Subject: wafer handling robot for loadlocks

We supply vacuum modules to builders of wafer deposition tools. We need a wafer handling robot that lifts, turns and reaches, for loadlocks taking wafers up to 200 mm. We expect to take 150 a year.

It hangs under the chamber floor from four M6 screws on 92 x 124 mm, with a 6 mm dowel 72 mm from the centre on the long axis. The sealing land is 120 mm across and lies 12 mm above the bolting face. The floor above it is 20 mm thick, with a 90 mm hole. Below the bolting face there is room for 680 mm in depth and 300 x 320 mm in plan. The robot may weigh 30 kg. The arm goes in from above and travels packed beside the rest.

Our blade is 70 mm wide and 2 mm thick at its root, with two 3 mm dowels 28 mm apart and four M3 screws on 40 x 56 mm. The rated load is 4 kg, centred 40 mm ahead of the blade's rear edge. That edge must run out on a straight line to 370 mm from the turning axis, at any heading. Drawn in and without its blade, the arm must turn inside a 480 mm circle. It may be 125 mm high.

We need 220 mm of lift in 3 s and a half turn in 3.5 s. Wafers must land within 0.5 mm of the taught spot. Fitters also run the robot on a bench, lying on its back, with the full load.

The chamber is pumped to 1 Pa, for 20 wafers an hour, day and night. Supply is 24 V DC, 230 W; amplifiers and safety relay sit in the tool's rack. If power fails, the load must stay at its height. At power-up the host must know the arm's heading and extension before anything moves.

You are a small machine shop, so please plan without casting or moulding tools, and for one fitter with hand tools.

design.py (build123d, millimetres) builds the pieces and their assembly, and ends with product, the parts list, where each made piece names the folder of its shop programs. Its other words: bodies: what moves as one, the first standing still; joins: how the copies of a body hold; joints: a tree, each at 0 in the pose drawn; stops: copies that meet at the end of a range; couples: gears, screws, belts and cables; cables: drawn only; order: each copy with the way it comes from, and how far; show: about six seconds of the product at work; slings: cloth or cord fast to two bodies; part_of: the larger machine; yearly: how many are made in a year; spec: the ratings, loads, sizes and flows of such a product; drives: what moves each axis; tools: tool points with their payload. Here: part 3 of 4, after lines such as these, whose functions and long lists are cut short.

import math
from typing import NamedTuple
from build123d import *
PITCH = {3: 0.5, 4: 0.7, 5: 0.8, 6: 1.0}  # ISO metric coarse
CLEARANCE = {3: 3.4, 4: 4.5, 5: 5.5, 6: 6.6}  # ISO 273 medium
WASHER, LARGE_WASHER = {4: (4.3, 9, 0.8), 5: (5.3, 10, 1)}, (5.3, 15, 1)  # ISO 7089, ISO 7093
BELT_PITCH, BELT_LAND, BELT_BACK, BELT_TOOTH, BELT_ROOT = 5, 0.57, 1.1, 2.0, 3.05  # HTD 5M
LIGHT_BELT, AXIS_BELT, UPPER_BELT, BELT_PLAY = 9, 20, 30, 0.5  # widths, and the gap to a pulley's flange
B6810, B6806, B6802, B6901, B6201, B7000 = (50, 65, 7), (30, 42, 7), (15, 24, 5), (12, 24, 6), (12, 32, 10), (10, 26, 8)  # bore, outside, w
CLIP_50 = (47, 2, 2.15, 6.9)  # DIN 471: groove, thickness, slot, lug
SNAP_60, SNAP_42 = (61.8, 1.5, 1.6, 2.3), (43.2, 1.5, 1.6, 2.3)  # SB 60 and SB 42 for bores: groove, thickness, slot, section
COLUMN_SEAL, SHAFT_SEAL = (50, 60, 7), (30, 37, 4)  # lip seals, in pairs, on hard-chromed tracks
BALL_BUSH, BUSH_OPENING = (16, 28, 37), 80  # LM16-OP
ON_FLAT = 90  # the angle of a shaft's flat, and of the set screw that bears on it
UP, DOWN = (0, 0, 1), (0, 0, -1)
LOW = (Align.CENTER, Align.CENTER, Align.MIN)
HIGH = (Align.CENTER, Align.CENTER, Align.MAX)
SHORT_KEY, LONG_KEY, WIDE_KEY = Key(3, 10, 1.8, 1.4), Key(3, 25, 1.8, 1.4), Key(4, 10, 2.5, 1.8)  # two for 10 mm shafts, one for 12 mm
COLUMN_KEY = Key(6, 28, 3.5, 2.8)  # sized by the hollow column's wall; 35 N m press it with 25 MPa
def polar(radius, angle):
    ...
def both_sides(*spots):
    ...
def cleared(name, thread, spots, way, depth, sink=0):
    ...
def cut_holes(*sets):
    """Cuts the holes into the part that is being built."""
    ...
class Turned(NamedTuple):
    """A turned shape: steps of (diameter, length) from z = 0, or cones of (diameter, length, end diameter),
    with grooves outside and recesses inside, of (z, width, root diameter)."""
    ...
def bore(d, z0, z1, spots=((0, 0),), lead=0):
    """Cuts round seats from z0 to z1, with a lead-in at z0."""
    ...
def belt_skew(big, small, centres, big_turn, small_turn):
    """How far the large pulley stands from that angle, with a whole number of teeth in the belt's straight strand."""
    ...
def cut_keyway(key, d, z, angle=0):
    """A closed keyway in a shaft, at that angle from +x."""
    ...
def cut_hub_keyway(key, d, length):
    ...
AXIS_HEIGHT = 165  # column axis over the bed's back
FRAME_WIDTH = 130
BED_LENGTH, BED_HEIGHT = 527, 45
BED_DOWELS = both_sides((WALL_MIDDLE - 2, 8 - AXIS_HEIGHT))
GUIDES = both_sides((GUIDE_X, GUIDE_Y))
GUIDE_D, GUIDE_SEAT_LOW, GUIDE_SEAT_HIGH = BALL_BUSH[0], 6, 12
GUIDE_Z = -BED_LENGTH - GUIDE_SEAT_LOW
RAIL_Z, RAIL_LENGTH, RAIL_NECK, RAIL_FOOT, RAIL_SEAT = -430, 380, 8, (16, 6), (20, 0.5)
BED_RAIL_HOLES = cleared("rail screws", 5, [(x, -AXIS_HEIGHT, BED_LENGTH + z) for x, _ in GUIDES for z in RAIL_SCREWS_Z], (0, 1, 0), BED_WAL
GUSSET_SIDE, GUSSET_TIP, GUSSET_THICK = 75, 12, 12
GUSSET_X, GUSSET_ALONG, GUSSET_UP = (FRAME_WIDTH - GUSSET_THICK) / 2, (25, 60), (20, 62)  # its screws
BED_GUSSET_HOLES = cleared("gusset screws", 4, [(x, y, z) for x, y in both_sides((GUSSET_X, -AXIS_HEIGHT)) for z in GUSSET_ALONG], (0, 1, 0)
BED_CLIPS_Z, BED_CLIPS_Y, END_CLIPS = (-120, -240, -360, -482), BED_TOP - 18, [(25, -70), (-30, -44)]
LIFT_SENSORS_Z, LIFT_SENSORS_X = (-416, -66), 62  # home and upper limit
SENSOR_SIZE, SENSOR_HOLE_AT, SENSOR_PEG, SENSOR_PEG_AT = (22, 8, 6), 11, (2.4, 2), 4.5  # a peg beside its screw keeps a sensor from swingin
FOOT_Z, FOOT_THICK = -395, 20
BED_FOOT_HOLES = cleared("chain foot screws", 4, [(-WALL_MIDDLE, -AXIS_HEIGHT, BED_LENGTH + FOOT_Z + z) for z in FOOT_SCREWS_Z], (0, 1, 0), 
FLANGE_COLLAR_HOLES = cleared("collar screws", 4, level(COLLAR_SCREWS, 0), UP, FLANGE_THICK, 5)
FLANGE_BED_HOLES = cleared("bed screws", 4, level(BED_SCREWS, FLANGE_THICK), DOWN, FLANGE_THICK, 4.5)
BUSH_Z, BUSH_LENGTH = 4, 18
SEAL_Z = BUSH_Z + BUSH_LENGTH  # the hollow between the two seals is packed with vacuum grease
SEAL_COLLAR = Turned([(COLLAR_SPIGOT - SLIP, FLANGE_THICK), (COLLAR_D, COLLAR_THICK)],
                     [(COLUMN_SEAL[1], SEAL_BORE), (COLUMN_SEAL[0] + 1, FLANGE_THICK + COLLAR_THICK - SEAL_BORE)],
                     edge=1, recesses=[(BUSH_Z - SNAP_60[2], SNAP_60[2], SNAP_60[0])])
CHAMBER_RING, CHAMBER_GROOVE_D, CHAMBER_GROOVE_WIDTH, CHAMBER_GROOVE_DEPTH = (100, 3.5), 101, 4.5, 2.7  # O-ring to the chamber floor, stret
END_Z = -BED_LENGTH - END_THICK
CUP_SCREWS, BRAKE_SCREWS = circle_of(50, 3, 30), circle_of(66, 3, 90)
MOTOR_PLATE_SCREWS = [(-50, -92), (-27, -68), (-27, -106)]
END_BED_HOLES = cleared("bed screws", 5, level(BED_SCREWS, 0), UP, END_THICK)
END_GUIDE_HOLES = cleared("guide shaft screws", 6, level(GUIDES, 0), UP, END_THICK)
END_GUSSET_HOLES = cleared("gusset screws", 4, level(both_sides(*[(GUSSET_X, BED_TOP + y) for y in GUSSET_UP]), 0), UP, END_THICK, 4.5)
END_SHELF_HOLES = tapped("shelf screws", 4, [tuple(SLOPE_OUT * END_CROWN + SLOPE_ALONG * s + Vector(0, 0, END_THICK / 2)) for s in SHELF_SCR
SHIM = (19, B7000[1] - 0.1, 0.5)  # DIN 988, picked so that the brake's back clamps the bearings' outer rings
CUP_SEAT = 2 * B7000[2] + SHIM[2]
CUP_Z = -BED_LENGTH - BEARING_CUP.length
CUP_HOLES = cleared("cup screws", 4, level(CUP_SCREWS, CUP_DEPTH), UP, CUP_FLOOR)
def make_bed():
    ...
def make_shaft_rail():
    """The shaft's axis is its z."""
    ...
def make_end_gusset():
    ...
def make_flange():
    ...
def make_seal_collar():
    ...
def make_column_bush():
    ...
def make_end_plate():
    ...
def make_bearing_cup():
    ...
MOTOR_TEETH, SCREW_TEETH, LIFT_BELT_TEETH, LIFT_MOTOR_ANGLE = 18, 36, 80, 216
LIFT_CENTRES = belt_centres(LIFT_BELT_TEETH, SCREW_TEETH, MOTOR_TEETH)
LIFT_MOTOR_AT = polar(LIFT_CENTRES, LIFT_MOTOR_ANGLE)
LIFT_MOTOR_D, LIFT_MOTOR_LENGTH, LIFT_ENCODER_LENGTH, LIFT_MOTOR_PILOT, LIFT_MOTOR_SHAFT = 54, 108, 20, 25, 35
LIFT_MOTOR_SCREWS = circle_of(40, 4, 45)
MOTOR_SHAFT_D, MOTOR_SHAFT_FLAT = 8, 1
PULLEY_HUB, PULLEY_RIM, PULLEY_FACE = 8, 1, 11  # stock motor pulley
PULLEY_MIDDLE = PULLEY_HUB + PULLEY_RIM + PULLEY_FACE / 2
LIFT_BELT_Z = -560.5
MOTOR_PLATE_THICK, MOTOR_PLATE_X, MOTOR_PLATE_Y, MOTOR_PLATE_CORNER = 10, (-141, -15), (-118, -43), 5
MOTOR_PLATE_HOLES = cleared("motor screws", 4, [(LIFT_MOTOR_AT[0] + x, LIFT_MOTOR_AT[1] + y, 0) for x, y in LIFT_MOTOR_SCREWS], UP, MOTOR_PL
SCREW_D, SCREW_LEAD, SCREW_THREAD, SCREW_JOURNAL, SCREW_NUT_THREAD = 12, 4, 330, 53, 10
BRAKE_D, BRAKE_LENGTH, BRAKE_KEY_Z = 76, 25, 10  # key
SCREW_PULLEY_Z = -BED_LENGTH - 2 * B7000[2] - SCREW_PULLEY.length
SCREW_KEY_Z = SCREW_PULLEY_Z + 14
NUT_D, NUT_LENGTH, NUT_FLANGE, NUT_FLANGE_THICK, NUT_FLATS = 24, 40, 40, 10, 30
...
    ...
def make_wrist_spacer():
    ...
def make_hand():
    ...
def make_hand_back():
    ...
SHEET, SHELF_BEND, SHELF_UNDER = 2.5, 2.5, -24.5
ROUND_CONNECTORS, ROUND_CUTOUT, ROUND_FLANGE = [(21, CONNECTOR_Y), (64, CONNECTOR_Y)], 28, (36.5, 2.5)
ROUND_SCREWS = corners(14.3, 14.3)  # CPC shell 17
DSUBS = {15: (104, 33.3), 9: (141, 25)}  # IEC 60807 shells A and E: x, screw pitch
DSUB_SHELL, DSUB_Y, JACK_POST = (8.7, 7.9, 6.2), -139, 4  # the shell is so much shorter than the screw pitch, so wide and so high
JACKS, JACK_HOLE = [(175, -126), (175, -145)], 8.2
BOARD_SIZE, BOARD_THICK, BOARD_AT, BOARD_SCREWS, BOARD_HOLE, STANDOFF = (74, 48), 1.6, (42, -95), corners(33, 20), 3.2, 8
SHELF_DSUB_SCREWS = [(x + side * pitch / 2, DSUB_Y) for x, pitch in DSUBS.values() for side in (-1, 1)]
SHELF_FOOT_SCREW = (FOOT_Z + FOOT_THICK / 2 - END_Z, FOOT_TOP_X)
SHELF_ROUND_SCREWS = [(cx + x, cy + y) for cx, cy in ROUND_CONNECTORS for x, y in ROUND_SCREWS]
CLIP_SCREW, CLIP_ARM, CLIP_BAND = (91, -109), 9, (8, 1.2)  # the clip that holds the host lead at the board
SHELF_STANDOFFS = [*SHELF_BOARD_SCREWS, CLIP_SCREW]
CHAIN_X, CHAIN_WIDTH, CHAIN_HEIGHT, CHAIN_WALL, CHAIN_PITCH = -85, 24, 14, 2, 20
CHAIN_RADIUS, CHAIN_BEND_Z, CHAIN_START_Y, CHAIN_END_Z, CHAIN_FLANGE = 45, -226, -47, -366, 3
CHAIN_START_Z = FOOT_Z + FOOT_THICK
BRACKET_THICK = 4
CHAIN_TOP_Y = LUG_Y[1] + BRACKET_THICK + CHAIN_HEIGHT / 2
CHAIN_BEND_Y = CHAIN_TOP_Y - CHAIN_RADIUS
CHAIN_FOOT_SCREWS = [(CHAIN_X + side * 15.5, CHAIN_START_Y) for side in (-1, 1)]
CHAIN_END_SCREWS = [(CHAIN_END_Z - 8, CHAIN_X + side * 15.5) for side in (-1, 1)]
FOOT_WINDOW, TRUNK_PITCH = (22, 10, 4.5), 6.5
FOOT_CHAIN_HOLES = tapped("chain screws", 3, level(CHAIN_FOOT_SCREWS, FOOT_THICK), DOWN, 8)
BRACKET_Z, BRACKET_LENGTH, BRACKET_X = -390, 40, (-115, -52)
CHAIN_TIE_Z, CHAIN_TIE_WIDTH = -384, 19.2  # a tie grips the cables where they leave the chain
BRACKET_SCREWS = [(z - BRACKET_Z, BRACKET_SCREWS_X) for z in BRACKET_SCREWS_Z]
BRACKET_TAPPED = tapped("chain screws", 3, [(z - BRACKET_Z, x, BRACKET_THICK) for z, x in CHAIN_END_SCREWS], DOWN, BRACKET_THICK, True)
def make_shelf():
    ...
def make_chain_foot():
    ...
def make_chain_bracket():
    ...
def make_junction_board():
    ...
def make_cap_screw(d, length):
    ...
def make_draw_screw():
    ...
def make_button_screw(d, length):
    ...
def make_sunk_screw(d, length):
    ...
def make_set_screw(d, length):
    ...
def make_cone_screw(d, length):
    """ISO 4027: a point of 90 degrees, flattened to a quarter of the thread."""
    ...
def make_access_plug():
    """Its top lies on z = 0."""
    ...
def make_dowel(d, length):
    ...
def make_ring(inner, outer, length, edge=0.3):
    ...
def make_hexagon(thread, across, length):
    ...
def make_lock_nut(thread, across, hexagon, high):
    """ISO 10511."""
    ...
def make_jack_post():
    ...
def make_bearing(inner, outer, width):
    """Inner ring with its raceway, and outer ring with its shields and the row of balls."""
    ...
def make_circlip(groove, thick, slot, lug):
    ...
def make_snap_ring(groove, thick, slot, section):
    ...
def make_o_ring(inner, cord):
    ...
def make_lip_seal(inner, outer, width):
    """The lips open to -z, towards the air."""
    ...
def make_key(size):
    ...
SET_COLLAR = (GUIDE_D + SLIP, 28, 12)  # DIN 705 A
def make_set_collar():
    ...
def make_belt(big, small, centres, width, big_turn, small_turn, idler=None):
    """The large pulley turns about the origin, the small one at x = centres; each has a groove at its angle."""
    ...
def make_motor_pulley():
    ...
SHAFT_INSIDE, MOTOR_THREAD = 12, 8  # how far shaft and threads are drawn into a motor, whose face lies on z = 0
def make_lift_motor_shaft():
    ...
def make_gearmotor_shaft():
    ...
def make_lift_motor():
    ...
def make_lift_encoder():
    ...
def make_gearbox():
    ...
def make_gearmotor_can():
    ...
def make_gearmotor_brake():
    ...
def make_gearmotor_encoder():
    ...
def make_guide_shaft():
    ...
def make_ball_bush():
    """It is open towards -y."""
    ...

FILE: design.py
def make_ball_screw():
    """The shoulder that seats on the bearings lies on z = 0."""
    with BuildPart() as screw:
        revolve(Pos(0, 0, -SCREW_JOURNAL) * Turned([(B7000[0], SCREW_JOURNAL), (SCREW_D, BRAKE_LENGTH + SCREW_THREAD)], edge=0.3).section(), Axis.Z)
        cut_keyway(WIDE_KEY, SCREW_D, BRAKE_KEY_Z)
        cut_keyway(SHORT_KEY, B7000[0], SCREW_KEY_Z + BED_LENGTH)
    return screw.part


def make_ball_nut():
    """The flange's seat lies on z = 0."""
    with BuildPart() as nut:
        Cylinder(NUT_FLANGE / 2, NUT_FLANGE_THICK, align=HIGH)
        Box(NUT_FLANGE, NUT_FLATS, NUT_FLANGE_THICK, align=HIGH, mode=Mode.INTERSECT)
        revolve(Turned([(NUT_D, NUT_LENGTH - NUT_FLANGE_THICK)], edge=0.01).section(), Axis.Z)
        bore(SCREW_D + 0.1, -NUT_FLANGE_THICK, NUT_LENGTH)
        bore(CLEARANCE[4], -NUT_FLANGE_THICK, 0, NUT_SCREWS)
    return nut.part


def make_brake():
    with BuildPart() as brake:
        revolve(Turned([(BRAKE_D, BRAKE_LENGTH)], [(20, 3.9), (56, 5.2), (20.2, BRAKE_LENGTH - 9.1)], [(4, 1, BRAKE_D - 2)], 0.8).section(), Axis.Z)
        bore(CLEARANCE[4], 0, BRAKE_LENGTH, BRAKE_SCREWS)
    return brake.part


def make_brake_rotor():
    with BuildPart() as rotor:
        revolve(Pos(0, 0, 4) * Turned([(54, 5), (20, 7)], [(SCREW_D, 12)], edge=0.3).section(), Axis.Z)
        cut_hub_keyway(WIDE_KEY, SCREW_D, BRAKE_LENGTH)
    return rotor.part


def make_sensor():
    """Its screw stands at the origin, and it looks along -x."""
    with BuildPart() as sensor:
        with Locations((-SENSOR_HOLE_AT, 0)):
            Box(*SENSOR_SIZE, align=(Align.MIN, Align.CENTER, Align.MIN))
        chamfer(sensor.edges().filter_by(Axis.Z), 0.6)
        bore(3.2, 0, SENSOR_SIZE[2])
        with Locations((-SENSOR_PEG_AT, 0)):
            Cylinder(SENSOR_PEG[0] / 2, SENSOR_PEG[1], align=HIGH)
    return sensor.part


def make_barrel_sensor():
    """It looks along +z from z = 0."""
    with BuildPart() as sensor:
        Cylinder(REACH_SENSOR_SIZE[0] / 2, REACH_SENSOR_SIZE[1], align=HIGH)
        chamfer(sensor.edges().filter_by(GeomType.CIRCLE), 0.5)
    return sensor.part


ROUND_TOP, ROUND_BACK, DSUB_HOOD, JACK_BACK = 23, 20, 24, 18
POWER_LEAD, TRUNK, SENSOR_TRUNK, ENCODER_LEAD, SENSOR_LEAD, MARKER = 7, 6, 5, 5, 3, 20


def make_round_connector():
    with BuildPart() as connector:
        with BuildSketch():
            RectangleRounded(ROUND_FLANGE[0], ROUND_FLANGE[0], 3.5)
            with Locations(*ROUND_SCREWS):
                Circle(3.2 / 2, mode=Mode.SUBTRACT)
        extrude(amount=ROUND_FLANGE[1])
        revolve(Pos(0, 0, -ROUND_BACK) * Turned([(20, 8), (ROUND_CUTOUT - 0.6, ROUND_BACK + 2), (34, ROUND_TOP - 10)], edge=1).section(), Axis.Z)
        bore(26, ROUND_TOP, ROUND_TOP - 10, lead=1)
        with Locations((0, 0, ROUND_TOP - 10)):
            with GridLocations(4.5, 4.5, 4, 4):  # pins
                Cylinder(0.8, 7, align=LOW)
            with Locations((0, 12.5)):  # key
                Box(3, 3, 9, align=LOW)
        with Locations((0, 0, 10)):
            with PolarLocations(17.5, 12, 15):  # grip
                Cylinder(1.5, ROUND_TOP, align=LOW, mode=Mode.SUBTRACT)
    return connector.part


def make_dsub(pins):
    """The flange lies under z = 0, the shell stands up through the shelf."""
    pitch = DSUBS[pins][1]
    with BuildPart() as dsub:
        with BuildSketch():
            RectangleRounded(pitch + 6, 14, 1.5)
        extrude(amount=-8)
        with BuildSketch(Plane.XZ):
            Polygon((-5, -DSUB_HOOD), (5, -DSUB_HOOD), (pitch / 2 - 1, -15), (pitch / 2 - 1, -8), (1 - pitch / 2, -8), (1 - pitch / 2, -15), align=None)
        extrude(amount=7, both=True)
        with BuildSketch() as shell:
            Trapezoid(pitch - DSUB_SHELL[0], DSUB_SHELL[1], 80)
            fillet(shell.vertices(), 2.5)
        extrude(amount=DSUB_SHELL[2])
        with BuildSketch(Plane.XY.offset(DSUB_SHELL[2])):
            add(offset(shell.sketch, -0.6, mode=Mode.PRIVATE))
        extrude(amount=-5, mode=Mode.SUBTRACT)
        bore(3, 0, -7, both_sides((pitch / 2, 0)))
    return dsub.part


def make_jack():
    with BuildPart() as jack:
        revolve(Pos(0, 0, -JACK_BACK) * Turned([(4, 6), (8, JACK_BACK - 6), (12, 14)], edge=1).section(), Axis.Z)
        bore(4, 14, -4)
    return jack.part


def make_socket():
    """It lies along z on the carriage plate's ledge, y = 0."""
    width, height, length = SOCKET_SIZE
    ear = PLATE_Z + PLATE_THICK / 2 - SOCKET_Z
    with BuildPart() as socket:
        Box(width, height, length, align=(Align.CENTER, Align.MIN, Align.MIN))
        chamfer(socket.edges().filter_by(Axis.Z), 1)
        with Locations((0, 0, ear)):
            Box(SOCKET_EAR + 3.2, 3, 9, align=(Align.MIN, Align.MIN, Align.CENTER))
        with Locations((0, height / 2, length)):
            Box(width - 4, height - 4, 12, align=HIGH, mode=Mode.SUBTRACT)
        with Locations(*[(x, height, length / 2 - 4) for x in (-4.5, 4.5)], *[(-width / 2, y, length / 2 - 4) for y in (6, height - 6)]):  # windows over the contacts
            Box(4, 4, length - 22, mode=Mode.SUBTRACT)
        cut_holes(cleared("screw", 3, [(SOCKET_EAR, 3, ear)], (0, -1, 0), 3))
    return socket.part


def make_plug():
    width, height, _ = SOCKET_SIZE
    with BuildPart() as plug:
        Box(width + 2, height, PLUG_LENGTH - 12, align=LOW)
        chamfer(plug.edges().filter_by(Axis.Z), 2)
        with Locations((0, 0, PLUG_LENGTH - 12)):
            Cylinder(width / 2, 12, align=LOW)
        Box(width - 4, height - 4, 11.5, align=HIGH)
        with Locations(*[(0, 0, z) for z in (6, 14, 22)]):  # grip ribs
            Box(width + 4, height - 6, 3)
        with Locations((0, height / 2, 12)):  # latch
            Box(8, 3, 20)
    return plug.part


def chain_path():
    """The chain's middle line in (z, y) of the drive, from the foot round the bend to the carriage."""
    centre, start = Vector(CHAIN_BEND_Z, CHAIN_BEND_Y), Vector(CHAIN_START_Z, CHAIN_START_Y)
    away = start - centre
    meet = centre + Vector(polar(CHAIN_RADIUS, math.degrees(math.atan2(away.Y, away.X) + math.acos(CHAIN_RADIUS / away.length))))
    top = (CHAIN_BEND_Z, CHAIN_TOP_Y, 0)
    return Wire([Edge.make_line(start, meet), Edge.make_three_point_arc(meet, centre + Vector(CHAIN_RADIUS, 0), top), Edge.make_line(top, (CHAIN_END_Z, CHAIN_TOP_Y, 0))])

def make_cable_chain():
    """Drawn in the plane of its loop: x along the column, y away from the bed, z across."""
    path = chain_path()
    band = lambda height: Face(path.offset_2d(height / 2))
    links = round(path.length / CHAIN_PITCH)
    place = lambda k: Pos(path @ (k / links)) * Rot(0, 0, math.degrees(math.atan2((path % (k / links)).Y, (path % (k / links)).X)))
    with BuildPart() as chain:
        extrude(band(CHAIN_HEIGHT), CHAIN_WIDTH / 2, both=True)
        for z, y in ((CHAIN_START_Z, CHAIN_START_Y), (CHAIN_END_Z, CHAIN_TOP_Y)):
            with Locations((z, y)):
                Box(CHAIN_PITCH, 2 * CHAIN_HEIGHT, CHAIN_WIDTH, align=(Align.MAX, Align.CENTER, Align.CENTER), mode=Mode.SUBTRACT)
        with Locations((CHAIN_START_Z, CHAIN_START_Y)):  # end brackets
            Box(CHAIN_FLANGE, CHAIN_HEIGHT + 4, 39, align=(Align.MIN, Align.CENTER, Align.CENTER))
        with Locations((CHAIN_END_Z + 4, CHAIN_TOP_Y - CHAIN_HEIGHT / 2)):
            Box(18, CHAIN_WALL, 39, align=(Align.MAX, Align.MIN, Align.CENTER))
        extrude(band(CHAIN_HEIGHT - 2 * CHAIN_WALL), CHAIN_WIDTH / 2 - CHAIN_WALL, both=True, mode=Mode.SUBTRACT)
        with Locations(*[place(k) * Pos(0, CHAIN_HEIGHT / 2) for k in range(1, links)]):  # windows between the inner crossbars
            Box(CHAIN_PITCH / 2, CHAIN_HEIGHT / 2, CHAIN_WIDTH - 2 * CHAIN_WALL - 2, mode=Mode.SUBTRACT)
        with Locations(*[place(k) * Pos(0, 0, side * CHAIN_WIDTH / 2) for k in range(1, links) for side in (-1, 1)]):  # pivots, and the joints of the links
            Cylinder(2.5, 1.2, mode=Mode.SUBTRACT)
            with Locations((6, 0)):
                Box(1, CHAIN_HEIGHT + 4, 1.2, mode=Mode.SUBTRACT)
        cut_holes(cleared("foot screws", 3, [(CHAIN_START_Z + CHAIN_FLANGE, y, CHAIN_X - x) for x, y in CHAIN_FOOT_SCREWS], (-1, 0, 0), CHAIN_FLANGE),
                  cleared("end screws", 3, [(z, CHAIN_TOP_Y - CHAIN_HEIGHT / 2 + CHAIN_WALL, CHAIN_X - x) for z, x in CHAIN_END_SCREWS], (0, -1, 0), CHAIN_WALL))
    return chain.part


def make_cable_tie(d, span):
    """Closed round cables that lie side by side along y, over that span between their middles, and run along z."""
    with BuildPart() as tie:
        with BuildSketch():
            SlotCenterToCenter(span, d + 2.2, rotation=90)
            with Locations((-d / 2 - 2.4, 0)):
                Rectangle(3.4, 4.5)
            SlotCenterToCenter(span, d + 0.2, rotation=90, mode=Mode.SUBTRACT)
        extrude(amount=1.25, both=True)
    return tie.part


def make_cable_sleeve(d):
    """A marking sleeve, shrunk onto a cable that runs along z."""
    with BuildPart() as sleeve:
        Cylinder(d / 2 + 0.6, MARKER)
        Cylinder(d / 2 + 0.05, MARKER, mode=Mode.SUBTRACT)
    return sleeve.part


def make_chain_tie():
    """Closed round the three trunks, which run along z, and through the bracket, whose underside lies on y = 0."""
    high = BRACKET_THICK + CHAIN_WALL + TRUNK + 0.4
    with BuildPart() as tie:
        with BuildSketch():
            with Locations((0, high / 2)):
                RectangleRounded(CHAIN_TIE_WIDTH + 2, high + 2, 2.5)
            with Locations((0, -2.4)):
                Rectangle(4.5, 3.4)
            with Locations((0, high / 2)):
                RectangleRounded(CHAIN_TIE_WIDTH, high, 1.5, mode=Mode.SUBTRACT)
        extrude(amount=1.25, both=True)
    return tie.part


def make_grommet():
    """It grips the three trunks in the chain foot's window; its rim lies under z = 0."""
    width, height, radius = FOOT_WINDOW
    with BuildPart() as grommet:
        with BuildSketch():
            RectangleRounded(width + 0.4, height + 0.4, radius + 0.2)
        extrude(amount=6)
        with BuildSketch():
            RectangleRounded(width + 4, height + 4, radius + 2)
        extrude(amount=-2)
        bore(TRUNK, -2, 6, both_sides((TRUNK_PITCH, 0)))
        bore(SENSOR_TRUNK, -2, 6)
    return grommet.part


def make_cable_clip(d):
    """Its screw stands at the origin, on the tab under z = 0; the cable runs along x."""
    wide, thick = CLIP_BAND
    with BuildPart() as clip:
        with BuildSketch(Plane.YZ):
            with Locations((-4, 0)):
                Rectangle(CLIP_ARM + 4, 2 * thick, align=(Align.MIN, Align.MAX))
            with Locations((CLIP_ARM, -d / 2 - thick)):
                Circle(d / 2 + thick)
                Circle(d / 2, mode=Mode.SUBTRACT)
        extrude(amount=wide / 2, both=True)
        bore(3.2, 0, -2 * thick)
    return clip.part


def make_cable_marker():
    """A flag on a band, round a cable that runs along z."""
    with BuildPart() as marker:
        Cylinder(TRUNK / 2 + 1.2, 2.5)
        with Locations((0, -TRUNK / 2 - 1.2)):
            Box(MARKER, 1.2, MARKER)
        Cylinder(TRUNK / 2 + 0.1, MARKER, mode=Mode.SUBTRACT)
    return marker.part


# ---------------------------------------------------------------- places
SHOULDER_AT, ARM_ANGLE = (-128, -162), 3  # how the arm lies beside the drive
WRIST_ANGLE = 180 - ELBOW_ANGLE / 2
DRIVE = Plane((0, 0, AXIS_HEIGHT), (0, 1, 0), (1, 0, 0)).location
FLIP = Rot(180, 0, 0)


def drive(z, spot=(0, 0), turn=0):
    return DRIVE * Pos(*spot, z) * Rot(0, 0, turn)


def column(z):
    """The column and the reach shaft stand as the arm needs them when it is fitted."""
    return drive(z, turn=ARM_ANGLE)


UPPER = Pos(*SHOULDER_AT) * Rot(0, 0, ARM_ANGLE)
ELBOW = UPPER * Pos(LINK, 0)
FORE = ELBOW * Rot(0, 0, ELBOW_ANGLE)
WRIST = FORE * Pos(LINK, 0)
HAND = WRIST * Rot(0, 0, WRIST_ANGLE)
HUB_ANGLE = WRIST_ANGLE + belt_skew(BIG_TEETH, SMALL_TEETH, LINK, WRIST_ANGLE - 180, -ELBOW_ANGLE - 180)  # where the forearm's belt leaves the wrist hub
HUB = WRIST * Rot(0, 0, HUB_ANGLE)
TURN_HUB = column(0) * Rot(0, 0, ON_FLAT)
GUSSETS = [Plane((-BED_LENGTH, x + GUSSET_THICK / 2, BED_HEIGHT), (1, 0, 0), (0, -1, 0)).location for x in (-GUSSET_X, GUSSET_X)]
SHELF = Pos(END_Z, 0, AXIS_HEIGHT + SHELF_UNDER)
BOARD = SHELF * Pos(*BOARD_AT, -STANDOFF) * FLIP
BRACKET = Pos(BRACKET_Z, 0, AXIS_HEIGHT + LUG_Y[1])
LIFT_MOTOR = drive(END_Z, LIFT_MOTOR_AT)
MOUNTS = [DRIVE * TURN_MOUNT_AT, DRIVE * REACH_MOUNT_AT]
GEARMOTORS = TURN_MOTOR, REACH_MOTOR = [mount * Pos(0, 0, MOUNT_WEB) for mount in MOUNTS]
DRIVE_PULLEYS = [mount * Pos(0, 0, B6802[2] - DRIVE_PULLEY.length) for mount in MOUNTS]
MOUNT_SEATS = [drive(PLATE_Z, spot) * FLIP for spot in TURN_MOUNT_SCREWS] + [MOUNTS[1] * Pos(*spot) * FLIP for spot in REACH_MOUNT_SPOTS]
MOTOR_PULLEY = drive(LIFT_BELT_Z - PULLEY_MIDDLE, LIFT_MOTOR_AT)
DRIVE_FLANGES = [place * Pos(0, 0, -DRIVE_FLANGE_THICK) for place in DRIVE_PULLEYS]
NUT_POST_SEATS = [drive(CARRIAGE_Z, spot) for spot in NUT_POSTS] + [drive(NUT_PLATE_Z, spot) * FLIP for spot in NUT_POSTS]
PULL_SEAT = drive(PLATE_Z) * PLATE_PULL_HOLE.seats()[0]
SENSORS = [*[Pos(z, LIFT_SENSORS_X, BED_HEIGHT) * Rot(0, 0, 90) for z in LIFT_SENSORS_Z], drive(CARRIAGE_Z, TURN_SENSOR_SCREW, TURN_SENSOR_ANGLE)]
REACH_SENSOR = drive(NUT_PLATE_Z + NUT_PLATE_THICK, REACH_SENSOR_AT)
ARM_BEARINGS = [*[ELBOW * Pos(0, 0, SLEEVE_Z + z) for z in (0, B6901[2], ELBOW_SPAN - B6901[2])], *[WRIST * Pos(0, 0, WRIST_HUB_Z + z) for z in (0, WRIST_SPAN - B6901[2])]]
SHOULDER_BEARINGS = [UPPER * Pos(0, 0, SHOULDER_BEARING_Z + k * B6806[2]) for k in (0, 1)]
IDLERS = [(UPPER * Pos(*UPPER_IDLER.at), UPPER_IDLER), (FORE * Pos(*FORE_IDLER.at, FORE_Z), FORE_IDLER)]
IDLER_POSTS = [place * Pos(0, 0, idler.floor) for place, idler in IDLERS]
IDLER_BEARINGS = [place * Pos(0, 0, idler.belt_z + (k - idler.bearings / 2) * B6201[2]) for place, idler in IDLERS for k in range(idler.bearings)]
POSTS = [ELBOW * Pos(0, 0, ELBOW_POST_Z), WRIST * Pos(0, 0, FORE_Z + WRIST_POST_Z)]
POST_SEATS = [UPPER * seat for seat in UPPER_POST_HOLES.seats()] + [FORE * Pos(0, 0, FORE_Z) * seat for seat in FORE_POST_HOLES.seats()]
POST_TOPS = [place * Pos(0, 0, post.length + POST_SHORT) for place, post in zip(POSTS, (ELBOW_POST, WRIST_POST))]
CABLE_CLIP = SHELF * Pos(*CLIP_SCREW, -STANDOFF)
*LIMIT_CLIPS, BED_CLIP = [Pos(z, FRAME_WIDTH / 2, AXIS_HEIGHT + BED_CLIPS_Y) * Rot(90, 0, 0) for z in BED_CLIPS_Z]
PAIR_CLIPS = [BED_CLIP, *[drive(-BED_LENGTH, spot) * FLIP for spot in END_CLIPS]]
TIES = [Pos(x, -150, z) * Rot(0, slope, 0) for x, z, slope in ((-480, 38, 125), (-453, 25, 105))]
MARKERS = [Pos(x, y, z) * Rot(0, slope, 0) for x, y, z, slope in ((-466, -158, 96, 140), (-446, -154, 112, -45))]
LOOP_TIES = [Plane(at, x_dir=Vector(across).cross(Vector(way)), z_dir=way).location
             for at, way, across in (((-474, -79, 181), (-1, 0.25, 0.15), (0, 1, 0)), ((-503, -66, 200), (-0.4, 0.4, 0.8), (1, 0.6, 0)))]
LOOP_SLEEVE, LEAD_SLEEVE = (Plane(at, z_dir=way).location for at, way in (((-507, -56, 226), (0.35, 0.6, 0.75)), ((-401, -148, 66), (-0.1, 0, -1))))


def seated(place, holes, screw, lift=0):
    return [place * seat * screw for seat in holes.seats(lift)]


def from_below(spots, z):
    """Places of screws that go in along +Z of the drive, with their heads under z."""
    return [drive(z, spot) * FLIP for spot in spots]


def against(place, radius, z, angle, length):
    """The place of a set screw whose tip lies at that radius."""
    return place * Plane((*polar(radius + length, angle), z), z_dir=(*polar(1, angle), 0)).location


def keyed(place, key, d, z):
    return place * Plane((d / 2 - key.in_shaft, 0, z), UP, (1, 0, 0)).location


if __name__ == "__main__":
    dowel, dowel_4x10, hub_dowel, long_key, wide_key = make_dowel(5, 16), make_dowel(4, 10), make_dowel(3, 8), make_key(LONG_KEY), make_key(WIDE_KEY)
    m3x5, m3x6, m3x8, m3x10, m3x12 = (make_cap_screw(3, length) for length in (5, 6, 8, 10, 12))
    m4x10, m4x12, m4x16, m4x20, m4x30, m4x35, m4x50 = (make_cap_screw(4, length) for length in (10, 12, 16, 20, 30, 35, 50))
    m5x16, m5x20, m5x25, m5x35 = (make_cap_screw(5, length) for length in (16, 20, 25, 35))
    button_m4x8, button_m4x10, button_m4x16, button_m4x20, button_m4x30 = (make_button_screw(4, length) for length in (8, 10, 16, 20, 30))
    button_m3x8, button_m5x10 = make_button_screw(3, 8), make_button_screw(5, 10)
    sunk_m3x8, sunk_m4x12 = make_sunk_screw(3, 8), make_sunk_screw(4, 12)
    set_m4x6, set_m4x8, set_m4x10, set_m5x6, set_m6x6 = (make_set_screw(*size) for size in ((4, 6), (4, 8), (4, 10), (5, 6), (6, 6)))
    cone_screw, drive_flange = make_cone_screw(6, 16), make_drive_flange()
    washer_m4, washer_m5, large_washer = (make_ring(*size, 0.05) for size in (WASHER[4], WASHER[5], LARGE_WASHER))
    screw_inner, screw_outer = make_bearing(*B7000)
    column_inner, column_outer = make_bearing(*B6810)
    shaft_inner, shaft_outer = make_bearing(*B6806)
    pulley_inner, pulley_outer = make_bearing(*B6802)
    arm_inner, arm_outer = make_bearing(*B6901)
    shoulder_inner, shoulder_outer = make_bearing(*B6806)
    idler_inner, idler_outer = make_bearing(*B6201)
    guide_shaft, ball_bush, stop_sleeve, set_collar = make_guide_shaft(), make_ball_bush(), make_stop_sleeve(), make_set_collar()
    shaft_rail, end_gusset, cable_clip, lead_clip = make_shaft_rail(), make_end_gusset(), make_cable_clip(TRUNK), make_cable_clip(SENSOR_LEAD)
    gearbox, can, encoder, gear_shaft, drive_pulley = make_gearbox(), make_gearmotor_can(), make_gearmotor_encoder(), make_gearmotor_shaft(), make_drive_pulley()
    motor_brake = make_gearmotor_brake()
    column_seal, shaft_seal, nut_post, sensor = make_lip_seal(*COLUMN_SEAL), make_lip_seal(*SHAFT_SEAL), make_nut_post(), make_sensor()
    connector, connector_nut, jack_post = make_round_connector(), make_lock_nut(3, 5.5, 2.4, 4), make_jack_post()
    jack, jack_nut, standoff, tie, marker = make_jack(), make_hexagon(8, 13, 4), make_hexagon(3, 5.5, STANDOFF), make_cable_tie(POWER_LEAD, POWER_LEAD), make_cable_marker()
    loop_tie = make_cable_tie(TRUNK, 2 * TRUNK_PITCH)
    screw_bearings = [drive(-BED_LENGTH - k * B7000[2]) for k in (1, 2)]
    column_bearings = [drive(LOWER_BEARING_Z), drive(UPPER_BEARING_Z)]
    collars = [drive(PLATE_Z - SET_COLLAR[2], spot) for spot in GUIDES]
    assembly = Compound(children=[
        drive(-BED_LENGTH) * make_bed(),  # Bed-1
        drive(0) * make_flange(),  # Flange-1
        drive(END_Z) * make_end_plate(),  # End plate-1
        *[drive(z, spot) * dowel for z in (-10, -BED_LENGTH - 6) for spot in BED_DOWELS],  # Bed dowel
        *seated(drive(0), FLANGE_BED_HOLES, m4x35),  # Flange screw
        *seated(drive(END_Z), END_BED_HOLES, m5x25),  # End plate screw
        *[place * end_gusset for place in GUSSETS],  # End gusset
        *seated(drive(END_Z), END_GUSSET_HOLES, m4x16),  # Gusset screw
        *seated(drive(-BED_LENGTH), BED_GUSSET_HOLES, m4x50),  # Gusset foot screw
        *[drive(GUIDE_Z, spot) * guide_shaft for spot in GUIDES],  # Guide shaft
        *[drive(RAIL_Z, spot) * shaft_rail for spot in GUIDES],  # Shaft rail
        *seated(drive(-BED_LENGTH), BED_RAIL_HOLES, m5x35),  # Rail screw
        *seated(drive(END_Z), END_GUIDE_HOLES, make_cap_screw(6, 20)),  # Guide screw
        *[place * set_collar for place in collars],  # Stop collar
        *[against(place, GUIDE_D / 2, SET_COLLAR[2] / 2, 90, 6) * set_m6x6 for place in collars],  # Stop collar screw
        drive(0) * make_seal_collar(),  # Seal collar-1
        *seated(drive(0), FLANGE_COLLAR_HOLES, m4x30),  # Collar screw
        drive(BUSH_Z) * make_column_bush(),  # Column bush-1
        drive(BUSH_Z - SNAP_60[1]) * make_snap_ring(*SNAP_60),  # Bush ring-1
        *[drive(SEAL_Z + k * COLUMN_SEAL[2]) * column_seal for k in range(2)],  # Column seal
        drive(SEAL_COLLAR.length - CHAMBER_GROOVE_DEPTH + CHAMBER_RING[1] / 2) * make_o_ring(*CHAMBER_RING),  # Chamber O-ring-1
        drive(CUP_Z) * make_bearing_cup(),  # Bearing cup-1
        *seated(drive(CUP_Z), CUP_HOLES, m4x20),  # Cup screw
        drive(-BED_LENGTH - CUP_SEAT) * make_ring(*SHIM, 0.01),  # Shim-1
        *[place * screw_outer for place in screw_bearings],  # Screw bearing outer
        *[place * screw_inner for place in screw_bearings],  # Screw bearing inner
        drive(-BED_LENGTH) * make_ball_screw(),  # Ball screw-1
        drive(NUT_PLATE_Z) * make_ball_nut(),  # Ball nut-1
        *[place * m4x16 for place in from_below(NUT_SCREWS, NUT_PLATE_Z - NUT_FLANGE_THICK)],  # Ball nut screw
        drive(-BED_LENGTH) * make_brake(),  # Brake-1
        drive(-BED_LENGTH) * make_brake_rotor(),  # Brake rotor-1
        *[drive(BRAKE_LENGTH - BED_LENGTH, spot) * m4x35 for spot in BRAKE_SCREWS],  # Brake screw
        keyed(drive(-BED_LENGTH), WIDE_KEY, SCREW_D, BRAKE_KEY_Z) * wide_key,  # Wide key-1
        keyed(DRIVE, SHORT_KEY, B7000[0], SCREW_KEY_Z) * make_key(SHORT_KEY),  # Key-1
        drive(SCREW_PULLEY_Z) * make_screw_pulley(),  # Screw pulley-1
        drive(SCREW_PULLEY_Z) * FLIP * make_lock_nut(SCREW_NUT_THREAD, 16, 8.4, 11.4),  # Screw nut-1
        drive(END_Z - MOTOR_PLATE_THICK) * make_motor_plate(),  # Motor plate-1
        *[place * washer_m5 for place in from_below(MOTOR_PLATE_SCREWS, END_Z - MOTOR_PLATE_THICK)],  # Motor plate washer
        *[place * m5x20 for place in from_below(MOTOR_PLATE_SCREWS, END_Z - MOTOR_PLATE_THICK - WASHER[5][2])],  # Motor plate screw
        LIFT_MOTOR * make_lift_motor(),  # Lift motor-1
        LIFT_MOTOR * Pos(0, 0, LIFT_MOTOR_LENGTH) * make_lift_encoder(),  # Lift encoder-1
        LIFT_MOTOR * make_lift_motor_shaft(),  # Lift motor shaft-1
        *seated(drive(END_Z - MOTOR_PLATE_THICK), MOTOR_PLATE_HOLES, m4x16),  # Lift motor screw
        MOTOR_PULLEY * make_motor_pulley(),  # Motor pulley-1
        against(MOTOR_PULLEY, MOTOR_SHAFT_D / 2 - MOTOR_SHAFT_FLAT, PULLEY_HUB / 2, ON_FLAT, 6) * set_m4x6,  # Motor pulley screw-1
        drive(LIFT_BELT_Z, turn=LIFT_MOTOR_ANGLE) * make_belt(SCREW_TEETH, MOTOR_TEETH, LIFT_CENTRES, LIGHT_BELT, -LIFT_MOTOR_ANGLE, -LIFT_MOTOR_ANGLE),  # Lift belt-1
        drive(CARRIAGE_Z) * make_carriage(),  # Carriage-1
        *[drive(CARRIAGE_Z + BUSH_FLOOR + k * BALL_BUSH[2], spot) * ball_bush for k in range(2) for spot in GUIDES],  # Ball bush
        *[drive(CARRIAGE_TOP - SLEEVE_SEAT, spot) * stop_sleeve for spot in GUIDES],  # Stop sleeve
        *[screw for holes in CARRIAGE_SET_HOLES for screw in seated(drive(CARRIAGE_Z), holes, set_m4x6)],  # Bush set screw
        *[place * column_outer for place in column_bearings],  # Column bearing outer
        *[place * column_inner for place in column_bearings],  # Column bearing inner
        drive(LOWER_BEARING_Z + B6810[2]) * make_bearing_spacer(),  # Bearing spacer-1
        drive(CAP_Z) * make_bearing_cap(),  # Bearing cap-1
        *seated(drive(CAP_Z), CAP_HOLES, sunk_m4x12),  # Cap screw
        drive(PLATE_Z) * make_carriage_plate(),  # Carriage plate-1
        *[drive(CARRIAGE_Z - 6, spot) * dowel for spot in PLATE_DOWELS],  # Plate dowel
        *seated(drive(PLATE_Z), PLATE_SCREW_HOLES, m5x16),  # Plate screw
        MOUNTS[0] * make_turn_mount(),  # Turn mount-1
        MOUNTS[1] * make_reach_mount(),  # Reach mount-1
        drive(PLATE_Z - 10, *on_reach_mount([TENSION_PIN_AT])) * make_dowel(TENSION_PIN_D, 20),  # Tension pin-1
        against(MOUNTS[1] * Pos(*TENSION_PIN_AT), TENSION_PIN_D / 2, TENSION_HOLE.spots[0][2], 90, TENSION_SCREW_LENGTH) * make_set_screw(5, TENSION_SCREW_LENGTH),  # Tension screw-1
        *seated(MOUNTS[1], MOUNT_EARTH_HOLE, make_cap_screw(4, 6)),  # Earth screw
        *[place * washer_m4 for place in (*MOUNT_SEATS, PULL_SEAT)],  # Mount washer
        PULL_SEAT * Pos(0, 0, WASHER[4][2]) * m4x50,  # Pull screw-1
        *[place * Pos(0, 0, WASHER[4][2]) * button_m4x20 for place in MOUNT_SEATS[:4]],  # Turn mount screw
        *[place * Pos(0, 0, WASHER[4][2]) * button_m4x30 for place in MOUNT_SEATS[4:]],  # Reach mount screw
        *[place * gearbox for place in GEARMOTORS],  # Gearbox
        *[place * Pos(0, 0, GEARBOX_LENGTH) * can for place in GEARMOTORS],  # Gearmotor
        *[place * Pos(0, 0, GEARBOX_LENGTH + GEARMOTOR_CAN) * motor_brake for place in GEARMOTORS],  # Gearmotor brake
        *[place * Pos(0, 0, GEARBOX_LENGTH + GEARMOTOR_CAN + GEARMOTOR_BRAKE) * encoder for place in GEARMOTORS],  # Gearmotor encoder
        *[place * gear_shaft for place in GEARMOTORS],  # Gearmotor shaft
        *[screw for mount in MOUNTS for screw in seated(mount, MOUNT_HOLES, button_m4x10)],  # Gearmotor screw
        *[keyed(place, LONG_KEY, GEARMOTOR_SHAFT[0], GEARMOTOR_KEY_Z) * long_key for place in GEARMOTORS],  # Long key
        *[place * drive_pulley for place in DRIVE_PULLEYS],  # Drive pulley
        *[against(place, GEARMOTOR_SHAFT[0] / 2 + LONG_KEY.proud, AXIS_FACE / 2, 0, 10) * set_m4x10 for place in DRIVE_PULLEYS],  # Drive pulley screw
        *[place * drive_flange for place in DRIVE_FLANGES],  # Drive flange
        *[place * Pos(*spot) * FLIP * button_m3x8 for place in DRIVE_FLANGES for spot in DRIVE_FLANGE_SCREWS],  # Drive flange screw
        *[mount * pulley_outer for mount in MOUNTS],  # Pulley bearing outer
        *[mount * pulley_inner for mount in MOUNTS],  # Pulley bearing inner
        drive(TURN_BELT_Z, turn=-90) * make_belt(AXIS_TEETH, DRIVE_TEETH, TURN_CENTRES, AXIS_BELT, ARM_ANGLE + 90, 90),  # Turn belt-1
        drive(REACH_BELT_Z, turn=REACH_MOTOR_ANGLE) * make_belt(AXIS_TEETH, DRIVE_TEETH, REACH_CENTRES, AXIS_BELT, ARM_ANGLE - REACH_MOTOR_ANGLE, -90),  # Reach belt-1
        *[drive(PLATE_Z - NUT_POST_LENGTH - NUT_POST.outside[0][1], spot) * nut_post for spot in NUT_POSTS],  # Nut post
        drive(NUT_PLATE_Z) * make_nut_plate(),  # Nut plate-1
        *[place * large_washer for place in NUT_POST_SEATS],  # Nut post washer
        *[place * Pos(0, 0, LARGE_WASHER[2]) * m5x16 for place in NUT_POST_SEATS],  # Nut post screw
        *[place * sensor for place in SENSORS],  # Sensor
        *[place * Pos(0, 0, SENSOR_SIZE[2]) * m3x12 for place in SENSORS],  # Sensor screw
        REACH_SENSOR * make_barrel_sensor(),  # Reach sensor-1
        drive(NUT_PLATE_Z - 4, REACH_SENSOR_AT) * make_hexagon(REACH_SENSOR_SIZE[0], 13, 4),  # Reach sensor nut-1
        column(COLUMN_Z) * make_column(),  # Column-1
        TURN_HUB * Pos(0, 0, TURN_PULLEY_Z) * make_turn_pulley(),  # Turn pulley-1
        column(TURN_CLIP_Z - CLIP_50[1]) * make_circlip(*CLIP_50),  # Column circlip-1
        column(HEAD_Z) * make_column_head(),  # Column head-1
        keyed(TURN_HUB, COLUMN_KEY, COLUMN_D, TURN_KEY_Z) * make_key(COLUMN_KEY),  # Column key-1
        *[against(TURN_HUB, COLUMN_D / 2 + COLUMN_KEY.proud * (a == 0), TURN_KEY_Z, a, 6) * set_m5x6 for a in TURN_SET_ANGLES],  # Column set screw
        against(column(HEAD_SET_Z), NECK_D / 2 - FLAT_DEPTH, 0, ON_FLAT, 8) * make_set_screw(5, 8),  # Head set screw-1
        *seated(column(HEAD_Z), CLAMP_CLEAR_HOLE, m5x16),  # Head clamp screw
        column(HEAD_RING_Z + HEAD_GROOVE[0] / 2) * make_o_ring(*HEAD_RING),  # Head O-ring-1
        *[column(SHAFT_SEAL_Z + k * SHAFT_SEAL[2]) * shaft_seal for k in range(2)],  # Shaft seal
        *seated(column(HEAD_Z), HEAD_DOWEL_HOLE, dowel_4x10, -HEAD_DOWEL_HOLE.depth),  # Head dowel
        drive(SHAFT_BEARING_Z) * shaft_outer,  # Shaft bearing outer-1
        drive(SHAFT_BEARING_Z) * shaft_inner,  # Shaft bearing inner-1
        column(SHAFT_BEARING_Z - SNAP_42[1]) * make_snap_ring(*SNAP_42),  # Shaft bearing ring-1
        column(SHAFT_BUSH_Z) * make_shaft_bush(),  # Shaft bush-1

        column(SHAFT_Z) * make_reach_shaft(),  # Reach shaft-1
        column(SHAFT_TOP + NOSE_LENGTH - DRIVE_NOSE.length) * make_drive_nose(),  # Drive nose-1
        column(REACH_PULLEY_Z) * make_reach_pulley(),  # Reach pulley-1
        column(TAPER_Z) * make_taper_bush(),  # Taper bush-1
        *seated(column(TAPER_Z), TAPER_HOLES, button_m4x16),  # Taper bush screw
        *seated(TURN_HUB * Pos(0, 0, TURN_PULLEY_Z), TURN_FLAG_HOLE, m3x5),  # Home flag
        SHELF * make_shelf(),  # Shelf-1
        *seated(drive(END_Z), END_SHELF_HOLES, button_m4x10, SHEET),  # Shelf screw
        SHELF * Pos(*SHELF_FOOT_SCREW, SHEET) * button_m4x10,  # Shelf screw-3
        drive(FOOT_Z) * make_chain_foot(),  # Chain foot-1
        *seated(drive(-BED_LENGTH), BED_FOOT_HOLES, m4x50),  # Foot screw
        BRACKET * make_chain_bracket(),  # Chain bracket-1
        *[BRACKET * Pos(*spot, BRACKET_THICK) * m4x10 for spot in BRACKET_SCREWS],  # Bracket screw
        Pos(0, CHAIN_X, AXIS_HEIGHT) * Rot(90, 0, 0) * make_cable_chain(),  # Cable chain-1
        *seated(drive(FOOT_Z), FOOT_CHAIN_HOLES, m3x10, CHAIN_FLANGE),  # Chain foot screw
        *seated(BRACKET, BRACKET_TAPPED, m3x6, CHAIN_WALL),  # Chain end screw
        drive(FOOT_Z, (CHAIN_X, CHAIN_START_Y)) * make_grommet(),  # Grommet-1
        drive(CHAIN_TIE_Z, (CHAIN_X, LUG_Y[1] - 0.1)) * make_chain_tie(),  # Chain tie-1
        *[SHELF * Pos(*spot, SHEET) * connector for spot in ROUND_CONNECTORS],  # Round connector
        *[SHELF * Pos(*spot, SHEET + ROUND_FLANGE[1]) * m3x10 for spot in SHELF_ROUND_SCREWS],  # Connector screw
        *[SHELF * Pos(*spot) * FLIP * connector_nut for spot in SHELF_ROUND_SCREWS],  # Connector nut
        SHELF * Pos(DSUBS[15][0], DSUB_Y) * make_dsub(15),  # Carriage encoder connector-1
        SHELF * Pos(DSUBS[9][0], DSUB_Y) * make_dsub(9),  # Lift encoder connector-1
        *[SHELF * Pos(*spot, SHEET) * jack_post for spot in SHELF_DSUB_SCREWS],  # Jack post
        *[SHELF * Pos(*spot, SHEET) * jack for spot in JACKS],  # Brake jack
        *[SHELF * Pos(*spot, -4) * jack_nut for spot in JACKS],  # Jack nut
        BOARD * make_junction_board(),  # Junction board-1
        *[SHELF * Pos(*spot, -STANDOFF) * standoff for spot in SHELF_STANDOFFS],  # Standoff
        *[SHELF * Pos(*spot, SHEET) * m3x6 for spot in SHELF_STANDOFFS],  # Standoff screw
        *[place * cable_clip for place in (CABLE_CLIP, *PAIR_CLIPS)],  # Cable clip
        CABLE_CLIP * Pos(0, 0, -2 * CLIP_BAND[1]) * FLIP * m3x6,  # Clip screw-1
        *[place * lead_clip for place in LIMIT_CLIPS],  # Lead clip
        *[place * Pos(0, 0, -2 * CLIP_BAND[1]) * FLIP * m3x8 for place in (*LIMIT_CLIPS, *PAIR_CLIPS)],  # Lead clip screw
        *[BOARD * Pos(*spot, BOARD_THICK) * m3x5 for spot in BOARD_SCREWS],  # Board screw
        drive(SOCKET_Z, (SOCKET_X, PLATE_LEDGE)) * make_socket(),  # Carriage socket-1
        *seated(drive(PLATE_Z), PLATE_SOCKET_HOLE, m3x8, 3),  # Socket screw
        drive(SOCKET_Z + SOCKET_SIZE[2], (SOCKET_X, PLATE_LEDGE + SOCKET_SIZE[1] / 2)) * make_plug(),  # Carriage plug-1
        *[place * tie for place in TIES],  # Cable tie
        *[place * marker for place in MARKERS],  # Cable marker
        *[place * loop_tie for place in LOOP_TIES],  # Loop tie
        LOOP_SLEEVE * make_cable_sleeve(TRUNK),  # Trunk sleeve-1
        LEAD_SLEEVE * make_cable_sleeve(ENCODER_LEAD),  # Lead sleeve-1
        UPPER * make_upper_arm(),  # Upper arm-1
        *[against(UPPER, SPIGOT_D / 2 + 0.5, ARM_SET_Z, a, 16) * cone_screw for a in ARM_SET_ANGLES],  # Arm clamp screw
        UPPER * Pos(0, 0, UPPER_HEIGHT) * make_upper_cover(),  # Upper cover-1
        *seated(UPPER * Pos(0, 0, UPPER_HEIGHT), UPPER_COVER_HOLES, sunk_m3x8),  # Cover screw
        UPPER * Pos(0, 0, UPPER_HEIGHT + COVER_THICK) * make_access_plug(),  # Access plug-1
        *[place * shoulder_outer for place in SHOULDER_BEARINGS],  # Shoulder bearing outer
        *[place * shoulder_inner for place in SHOULDER_BEARINGS],  # Shoulder bearing inner
        UPPER * Pos(0, 0, SHOULDER_BEARING_Z - SNAP_42[1]) * make_snap_ring(*SNAP_42),  # Shoulder ring-1
        UPPER * Pos(0, 0, SHOULDER_PULLEY_Z) * make_shoulder_pulley(),  # Shoulder pulley-1
        *seated(UPPER * Pos(0, 0, SHOULDER_PULLEY_Z), SHOULDER_PIN_HOLES, dowel, -SHOULDER_PIN_HOLES.depth),  # Drive pin
        UPPER * Pos(0, 0, STEM_Z + DRAW_GRIP + DRAW_BACKED) * make_draw_screw(),  # Draw screw-1
        UPPER * Pos(0, 0, UPPER_BELT_Z) * make_belt(BIG_TEETH, SMALL_TEETH, LINK, UPPER_BELT, 0, ELBOW_ANGLE, UPPER_IDLER_AT),  # Upper belt-1
        IDLER_POSTS[0] * make_upper_idler_post(),  # Upper idler post-1
        IDLER_POSTS[1] * make_forearm_idler_post(),  # Forearm idler post-1
        *[place * idler_outer for place in IDLER_BEARINGS],  # Idler bearing outer
        *[place * idler_inner for place in IDLER_BEARINGS],  # Idler bearing inner
        *[place * Pos(0, 0, -IDLER_GRIP) * FLIP * button_m5x10 for place in IDLER_POSTS],  # Idler screw
        *[against(place, IDLER_FOOT[0] / 2, IDLER_FOOT[1] / 2, 90 * idler.side, 8) * set_m4x8 for place, (_, idler) in zip(IDLER_POSTS, IDLERS)],  # Idler jack screw
        POSTS[0] * make_elbow_post(),  # Elbow post-1
        POSTS[1] * make_wrist_post(),  # Wrist post-1
        POSTS[0] * Pos(*POST_DOWEL, POST_FLANGE[1] - 10) * dowel_4x10,  # Post dowel-1
        *[place * button_m4x8 for place in POST_SEATS],  # Post screw
        *[place * arm_outer for place in ARM_BEARINGS],  # Arm bearing outer
        *[place * arm_inner for place in ARM_BEARINGS],  # Arm bearing inner
        ARM_BEARINGS[1] * Pos(0, 0, B6901[2]) * make_elbow_spacer(),  # Elbow spacer-1
        ARM_BEARINGS[3] * Pos(0, 0, B6901[2]) * make_wrist_spacer(),  # Wrist spacer-1
        *[place * large_washer for place in POST_TOPS],  # Post washer
        *[place * Pos(0, 0, LARGE_WASHER[2]) * button_m5x10 for place in POST_TOPS],  # Post clamp screw
        FORE * Pos(0, 0, SLEEVE_Z) * make_elbow_sleeve(),  # Elbow sleeve-1
        *seated(FORE * Pos(0, 0, SLEEVE_Z), SLEEVE_DOWEL_HOLE, hub_dowel, -SLEEVE_DOWEL_HOLE.depth),  # Hub dowel
        keyed(POSTS[0], WIDE_KEY, POST_D, ELBOW_KEY_Z) * wide_key,  # Wide key-2
        ELBOW * Pos(0, 0, SLEEVE_Z + ELBOW_SPAN) * make_elbow_pulley(),  # Elbow pulley-1
        FORE * Pos(0, 0, FORE_Z) * make_forearm(),  # Forearm-1
        *seated(FORE * Pos(0, 0, FORE_Z), STOP_PIN_HOLE, make_dowel(*STOP_PIN), -STOP_PIN_HOLE.depth),  # Stop pin
        *seated(FORE * Pos(0, 0, FORE_Z), FORE_SLEEVE_HOLES, m4x16),  # Sleeve screw
        WRIST * Pos(0, 0, FORE_BELT_Z) * Rot(0, 0, 180) * make_belt(BIG_TEETH, SMALL_TEETH, LINK, LIGHT_BELT, HUB_ANGLE - 180, -ELBOW_ANGLE - 180, FORE_IDLER_AT),  # Forearm belt-1
        FORE * Pos(0, 0, FORE_Z + FORE_HEIGHT) * make_forearm_cover(),  # Forearm cover-1
        *seated(FORE * Pos(0, 0, FORE_Z + FORE_HEIGHT), FORE_COVER_HOLES, sunk_m3x8),  # Cover screw
        HUB * Pos(0, 0, WRIST_HUB_Z) * make_wrist_hub(),  # Wrist hub-1
        HAND * Pos(0, 0, HAND_Z) * make_hand(),  # Hand-1
        *seated(HUB * Pos(0, 0, WRIST_HUB_Z), WRIST_HUB_HOLES, m4x12, HAND_THICK - HAND_SINK),  # Hand screw
        HAND * Pos(0, 0, HAND_Z + HAND_THICK) * make_hand_back(),  # Hand back-1
        *seated(HAND * Pos(0, 0, HAND_Z + HAND_THICK), BACK_SCREW_HOLES, sunk_m4x12),  # Hand back screw
    ])

# ---------------------------------------------------------------- product
ALUMINIUM, SHEET_ALLOY, STAINLESS, FREE_CUTTING = "aluminium 6061-T6", "aluminium 5052-H32", "stainless steel 304", "stainless steel 303"
TEMPERED = "stainless steel 420"  # bar as sold quenched and tempered, 600 MPa yield
MADE = {
    ALUMINIUM: ("aluminium", ["Bed", "Flange", "End plate", "End gusset", "Shaft rail", "Seal collar", "Bearing cup", "Motor plate", "Screw pulley", "Carriage",
                              "Bearing spacer", "Bearing cap", "Carriage plate", "Turn mount", "Reach mount", "Nut plate", "Turn pulley", "Reach pulley",
                              "Chain foot", "Upper arm", "Forearm", "Upper cover", "Forearm cover", "Shoulder pulley", "Elbow sleeve", "Elbow pulley",
                              "Wrist hub", "Hand", "Hand back"]),
    SHEET_ALLOY: ("aluminium", ["Shelf", "Chain bracket", "Drive flange"]),
    STAINLESS: ("polished stainless steel", ["Column", "Reach shaft", "Drive nose"]),
    FREE_CUTTING: ("stainless steel", ["Column head", "Elbow spacer", "Wrist spacer", "Drive pulley", "Taper bush", "Nut post",
                                       "Upper idler post", "Forearm idler post"]),
    TEMPERED: ("stainless steel", ["Elbow post", "Wrist post"]),
    "brass C360": ("brass", ["Stop sleeve"]),
    "acetal (POM)": ("#c9a23c plastic", ["Column bush", "Shaft bush"]),
    "FR4": ("green plastic", ["Junction board"]),
}
# On the air side, set screws and the screws of turning parts and of slots go in with thread locker.
# In the arm, screws are stainless, vented and tightened dry; the vents are not drawn
STANDARD = {
    "ISO4762 M3x5": ["Board screw", "Home flag"], "ISO4762 M3x6": ["Chain end screw", "Standoff screw", "Clip screw"], "ISO4762 M3x8": ["Socket screw", "Lead clip screw"],
    "ISO4762 M3x10": ["Chain foot screw", "Connector screw"], "ISO4762 M3x12": ["Sensor screw"],
    "ISO4762 M4x6": ["Earth screw"], "ISO4762 M4x10": ["Bracket screw"], "ISO4762 M4x12": ["Hand screw"],
    "ISO4762 M4x16": ["Ball nut screw", "Lift motor screw", "Sleeve screw", "Gusset screw"],
    "ISO4762 M4x20": ["Cup screw"], "ISO4762 M4x30": ["Collar screw"], "ISO4762 M4x35": ["Brake screw", "Flange screw"],
    "ISO4762 M4x50": ["Foot screw", "Gusset foot screw", "Pull screw"],
    "ISO4762 M5x16": ["Plate screw", "Nut post screw", "Head clamp screw"], "ISO4762 M5x20": ["Motor plate screw"], "ISO4762 M5x25": ["End plate screw"],
    "ISO4762 M5x35": ["Rail screw"], "ISO4762 M6x20": ["Guide screw"],
    "ISO7380 M3x8": ["Drive flange screw"], "ISO7380 M4x8": ["Post screw"], "ISO7380 M4x10": ["Shelf screw", "Gearmotor screw"], "ISO7380 M4x16": ["Taper bush screw"],
    "ISO7380 M4x20": ["Turn mount screw"], "ISO7380 M4x30": ["Reach mount screw"],
    "ISO7380 M5x10": ["Post clamp screw", "Idler screw"], "ISO10642 M3x8": ["Cover screw"], "ISO10642 M4x12": ["Cap screw", "Hand back screw"],
    "ISO4026 M4x6": ["Motor pulley screw", "Bush set screw"], "ISO4026 M4x8": ["Idler jack screw"], "ISO4026 M4x10": ["Drive pulley screw"], "ISO4026 M5x6": ["Column set screw"],
    "ISO4026 M5x8": ["Head set screw"], "ISO4026 M5x35": ["Tension screw"], "ISO4026 M6x6": ["Stop collar screw"],
    "ISO10511 M3": ["Connector nut"], "ISO10511 M10x1": ["Screw nut"],
    "ISO7089 M4": ["Mount washer"], "ISO7089 M5": ["Motor plate washer"], "ISO7093 M5": ["Post washer", "Nut post washer"],
    "ISO2338 5x16": ["Bed dowel", "Plate dowel", "Drive pin"], "ISO2338 5x20": ["Tension pin"], "ISO2338 4x10": ["Head dowel", "Post dowel"], "ISO2338 3x8": ["Hub dowel"],
    "ORING 100x3.5": ["Chamber O-ring"], "ORING 46x2": ["Head O-ring"],
}
STAINLESS_PARTS = ["Cover screw", "Post screw", "Post clamp screw", "Post washer", "Sleeve screw", "Hand screw", "Hand back screw", "Idler screw", "Idler jack screw",
                   "Head clamp screw", "Head set screw", "Drive pin", "Head dowel", "Post dowel", "Hub dowel", "Tension screw", "Shelf screw", "Connector screw"]
SCREW_UNIT = "ball screw and nut 12 x 4, 408 long, ends machined to order"
LIFT_UNIT = "DC servomotor 54 mm, 24 V 80 W, 0.25 N m at 3000 rpm, 500-line encoder"
GEAR_UNIT = ("DC servo motor 24 V 40 W, with 40 mm low-backlash planetary gearhead 200:1, 3 arcmin, 12 N m at 26 rpm, 15 N m peak, 800 N radial, "
             "spring-applied brake 24 V 5 W, 0.07 N m on the motor, multi-turn absolute encoder")
BRAKE_UNIT = "slim spring-applied holding brake 76 x 25, bore 12, 24 V 11 W, 2 N m"
BLACK, STEEL, BRIGHT = "black plastic", "steel", "aluminium"


def bought(name, finish, grams, material="steel", threads=(), **more):
    return {"bought": name, "finish": finish, "grams": grams, "material": material, **({"threads": list(threads)} if threads else {}), **more}


def thread(d, start, end, pitch=None, male=False):
    return {"male": male, "d": d, "pitch": pitch or PITCH[d], "from": list(start), "to": list(end)}


def threads_at(d, spots, z0, z1):
    return [thread(d, (*spot, z0), (*spot, z1)) for spot in spots]


def rings(name, bearing, inner_grams, outer_grams):
    return {f"{name} inner": bought(bearing, STEEL, inner_grams), f"{name} outer": bought(bearing, STEEL, outer_grams)}


def belt(teeth, width, kind=""):
    return bought(f"toothed belt HTD {teeth * BELT_PITCH}-5M-{width}{kind}", "black rubber", round(0.019 * teeth * width), "rubber", flexible=True)


def dsub(pins):
    return bought(f"D-sub socket {pins}-way with hood, IEC 60807", "#c8a060 paint", 10 + pins, threads=threads_at(3, both_sides((DSUBS[pins][1] / 2, 0)), 0, -7))


pieces = {name: {"folder": name.lower().replace(" ", "_"), "material": material, "finish": finish} for material, (finish, names) in MADE.items() for name in names}
pieces |= {name: {"bought": standard} for standard, names in STANDARD.items() for name in names}
for name in STAINLESS_PARTS:
    pieces[name] |= {"material": STAINLESS, "finish": "stainless steel"}
for name in ("Chamber O-ring", "Head O-ring"):
    pieces[name] |= {"material": "rubber FKM"}
pieces |= {
    "Ball screw": bought(SCREW_UNIT, STEEL, 320, threads=[thread(SCREW_NUT_THREAD, (0, 0, -SCREW_JOURNAL), (0, 0, 16 - SCREW_JOURNAL), 1, True)]),
    "Ball nut": bought(SCREW_UNIT, STEEL, 137),
    "Brake": bought(BRAKE_UNIT, "zinc steel", 620),
    "Brake rotor": bought(BRAKE_UNIT, STEEL, 50),
    "Lift motor": bought(LIFT_UNIT, "black paint", 1100, threads=threads_at(4, LIFT_MOTOR_SCREWS, 0, MOTOR_THREAD)),
    "Lift encoder": bought(LIFT_UNIT, BLACK, 40, "PC"),
    "Lift motor shaft": bought(LIFT_UNIT, STEEL, 18),
    "Gearbox": bought(GEAR_UNIT, BRIGHT, 400, threads=threads_at(4, GEARMOTOR_SCREWS, 0, MOTOR_THREAD)),
    "Gearmotor": bought(GEAR_UNIT, "black paint", 200),
    "Gearmotor brake": bought(GEAR_UNIT, "zinc steel", 150),
    "Gearmotor encoder": bought(GEAR_UNIT, BRIGHT, 25),
    "Gearmotor shaft": bought(GEAR_UNIT, STEEL, 22),
    "Motor pulley": bought("toothed pulley HTD 18-5M-09, flanged, bore 8", BRIGHT, 24, "aluminium",
                           [thread(4, (0, 9, PULLEY_HUB / 2), (0, MOTOR_SHAFT_D / 2, PULLEY_HUB / 2))]),
    "Lift belt": belt(LIFT_BELT_TEETH, LIGHT_BELT),
    "Turn belt": belt(TURN_BELT_TEETH, AXIS_BELT, ", high torque"),
    "Reach belt": belt(REACH_BELT_TEETH, AXIS_BELT, ", high torque"),
    "Upper belt": belt(UPPER_BELT_TEETH, UPPER_BELT, ", high torque, vacuum grade"),
    "Forearm belt": belt(FORE_BELT_TEETH, LIGHT_BELT, ", vacuum grade"),
    **rings("Screw bearing", "angular contact ball bearing 7000, 10 x 26 x 8", 7, 12),
    **rings("Column bearing", "ball bearing 6810 ZZ, 50 x 65 x 7", 20, 32),
    **rings("Shaft bearing", "ball bearing 6806 ZZ, 30 x 42 x 7", 9, 15),
    **rings("Pulley bearing", "ball bearing 6802 ZZ, 15 x 24 x 5", 3, 4),
    **rings("Arm bearing", "ball bearing 6901 ZZ, 12 x 24 x 6, stainless, vacuum grease", 4, 7),
    **rings("Shoulder bearing", "ball bearing 6806 ZZ, 30 x 42 x 7, stainless, vacuum grease", 9, 15),
    **rings("Idler bearing", "ball bearing 6201 ZZ, 12 x 32 x 10, stainless, vacuum grease", 12, 25),
    "Draw screw": bought("captive socket screw M6 x 20, low head, thread 7 long, silver-plated against galling", "stainless steel", 5, STAINLESS,
                         [thread(6, (0, 0, DRAW_THREAD - DRAW_LENGTH), (0, 0, -DRAW_LENGTH), male=True)]),
    "Arm clamp screw": bought("cone-point set screw ISO 4027, M6 x 16", "stainless steel", 2.7, STAINLESS, [thread(6, (0, 0, 0), (0, 0, -16), male=True)]),
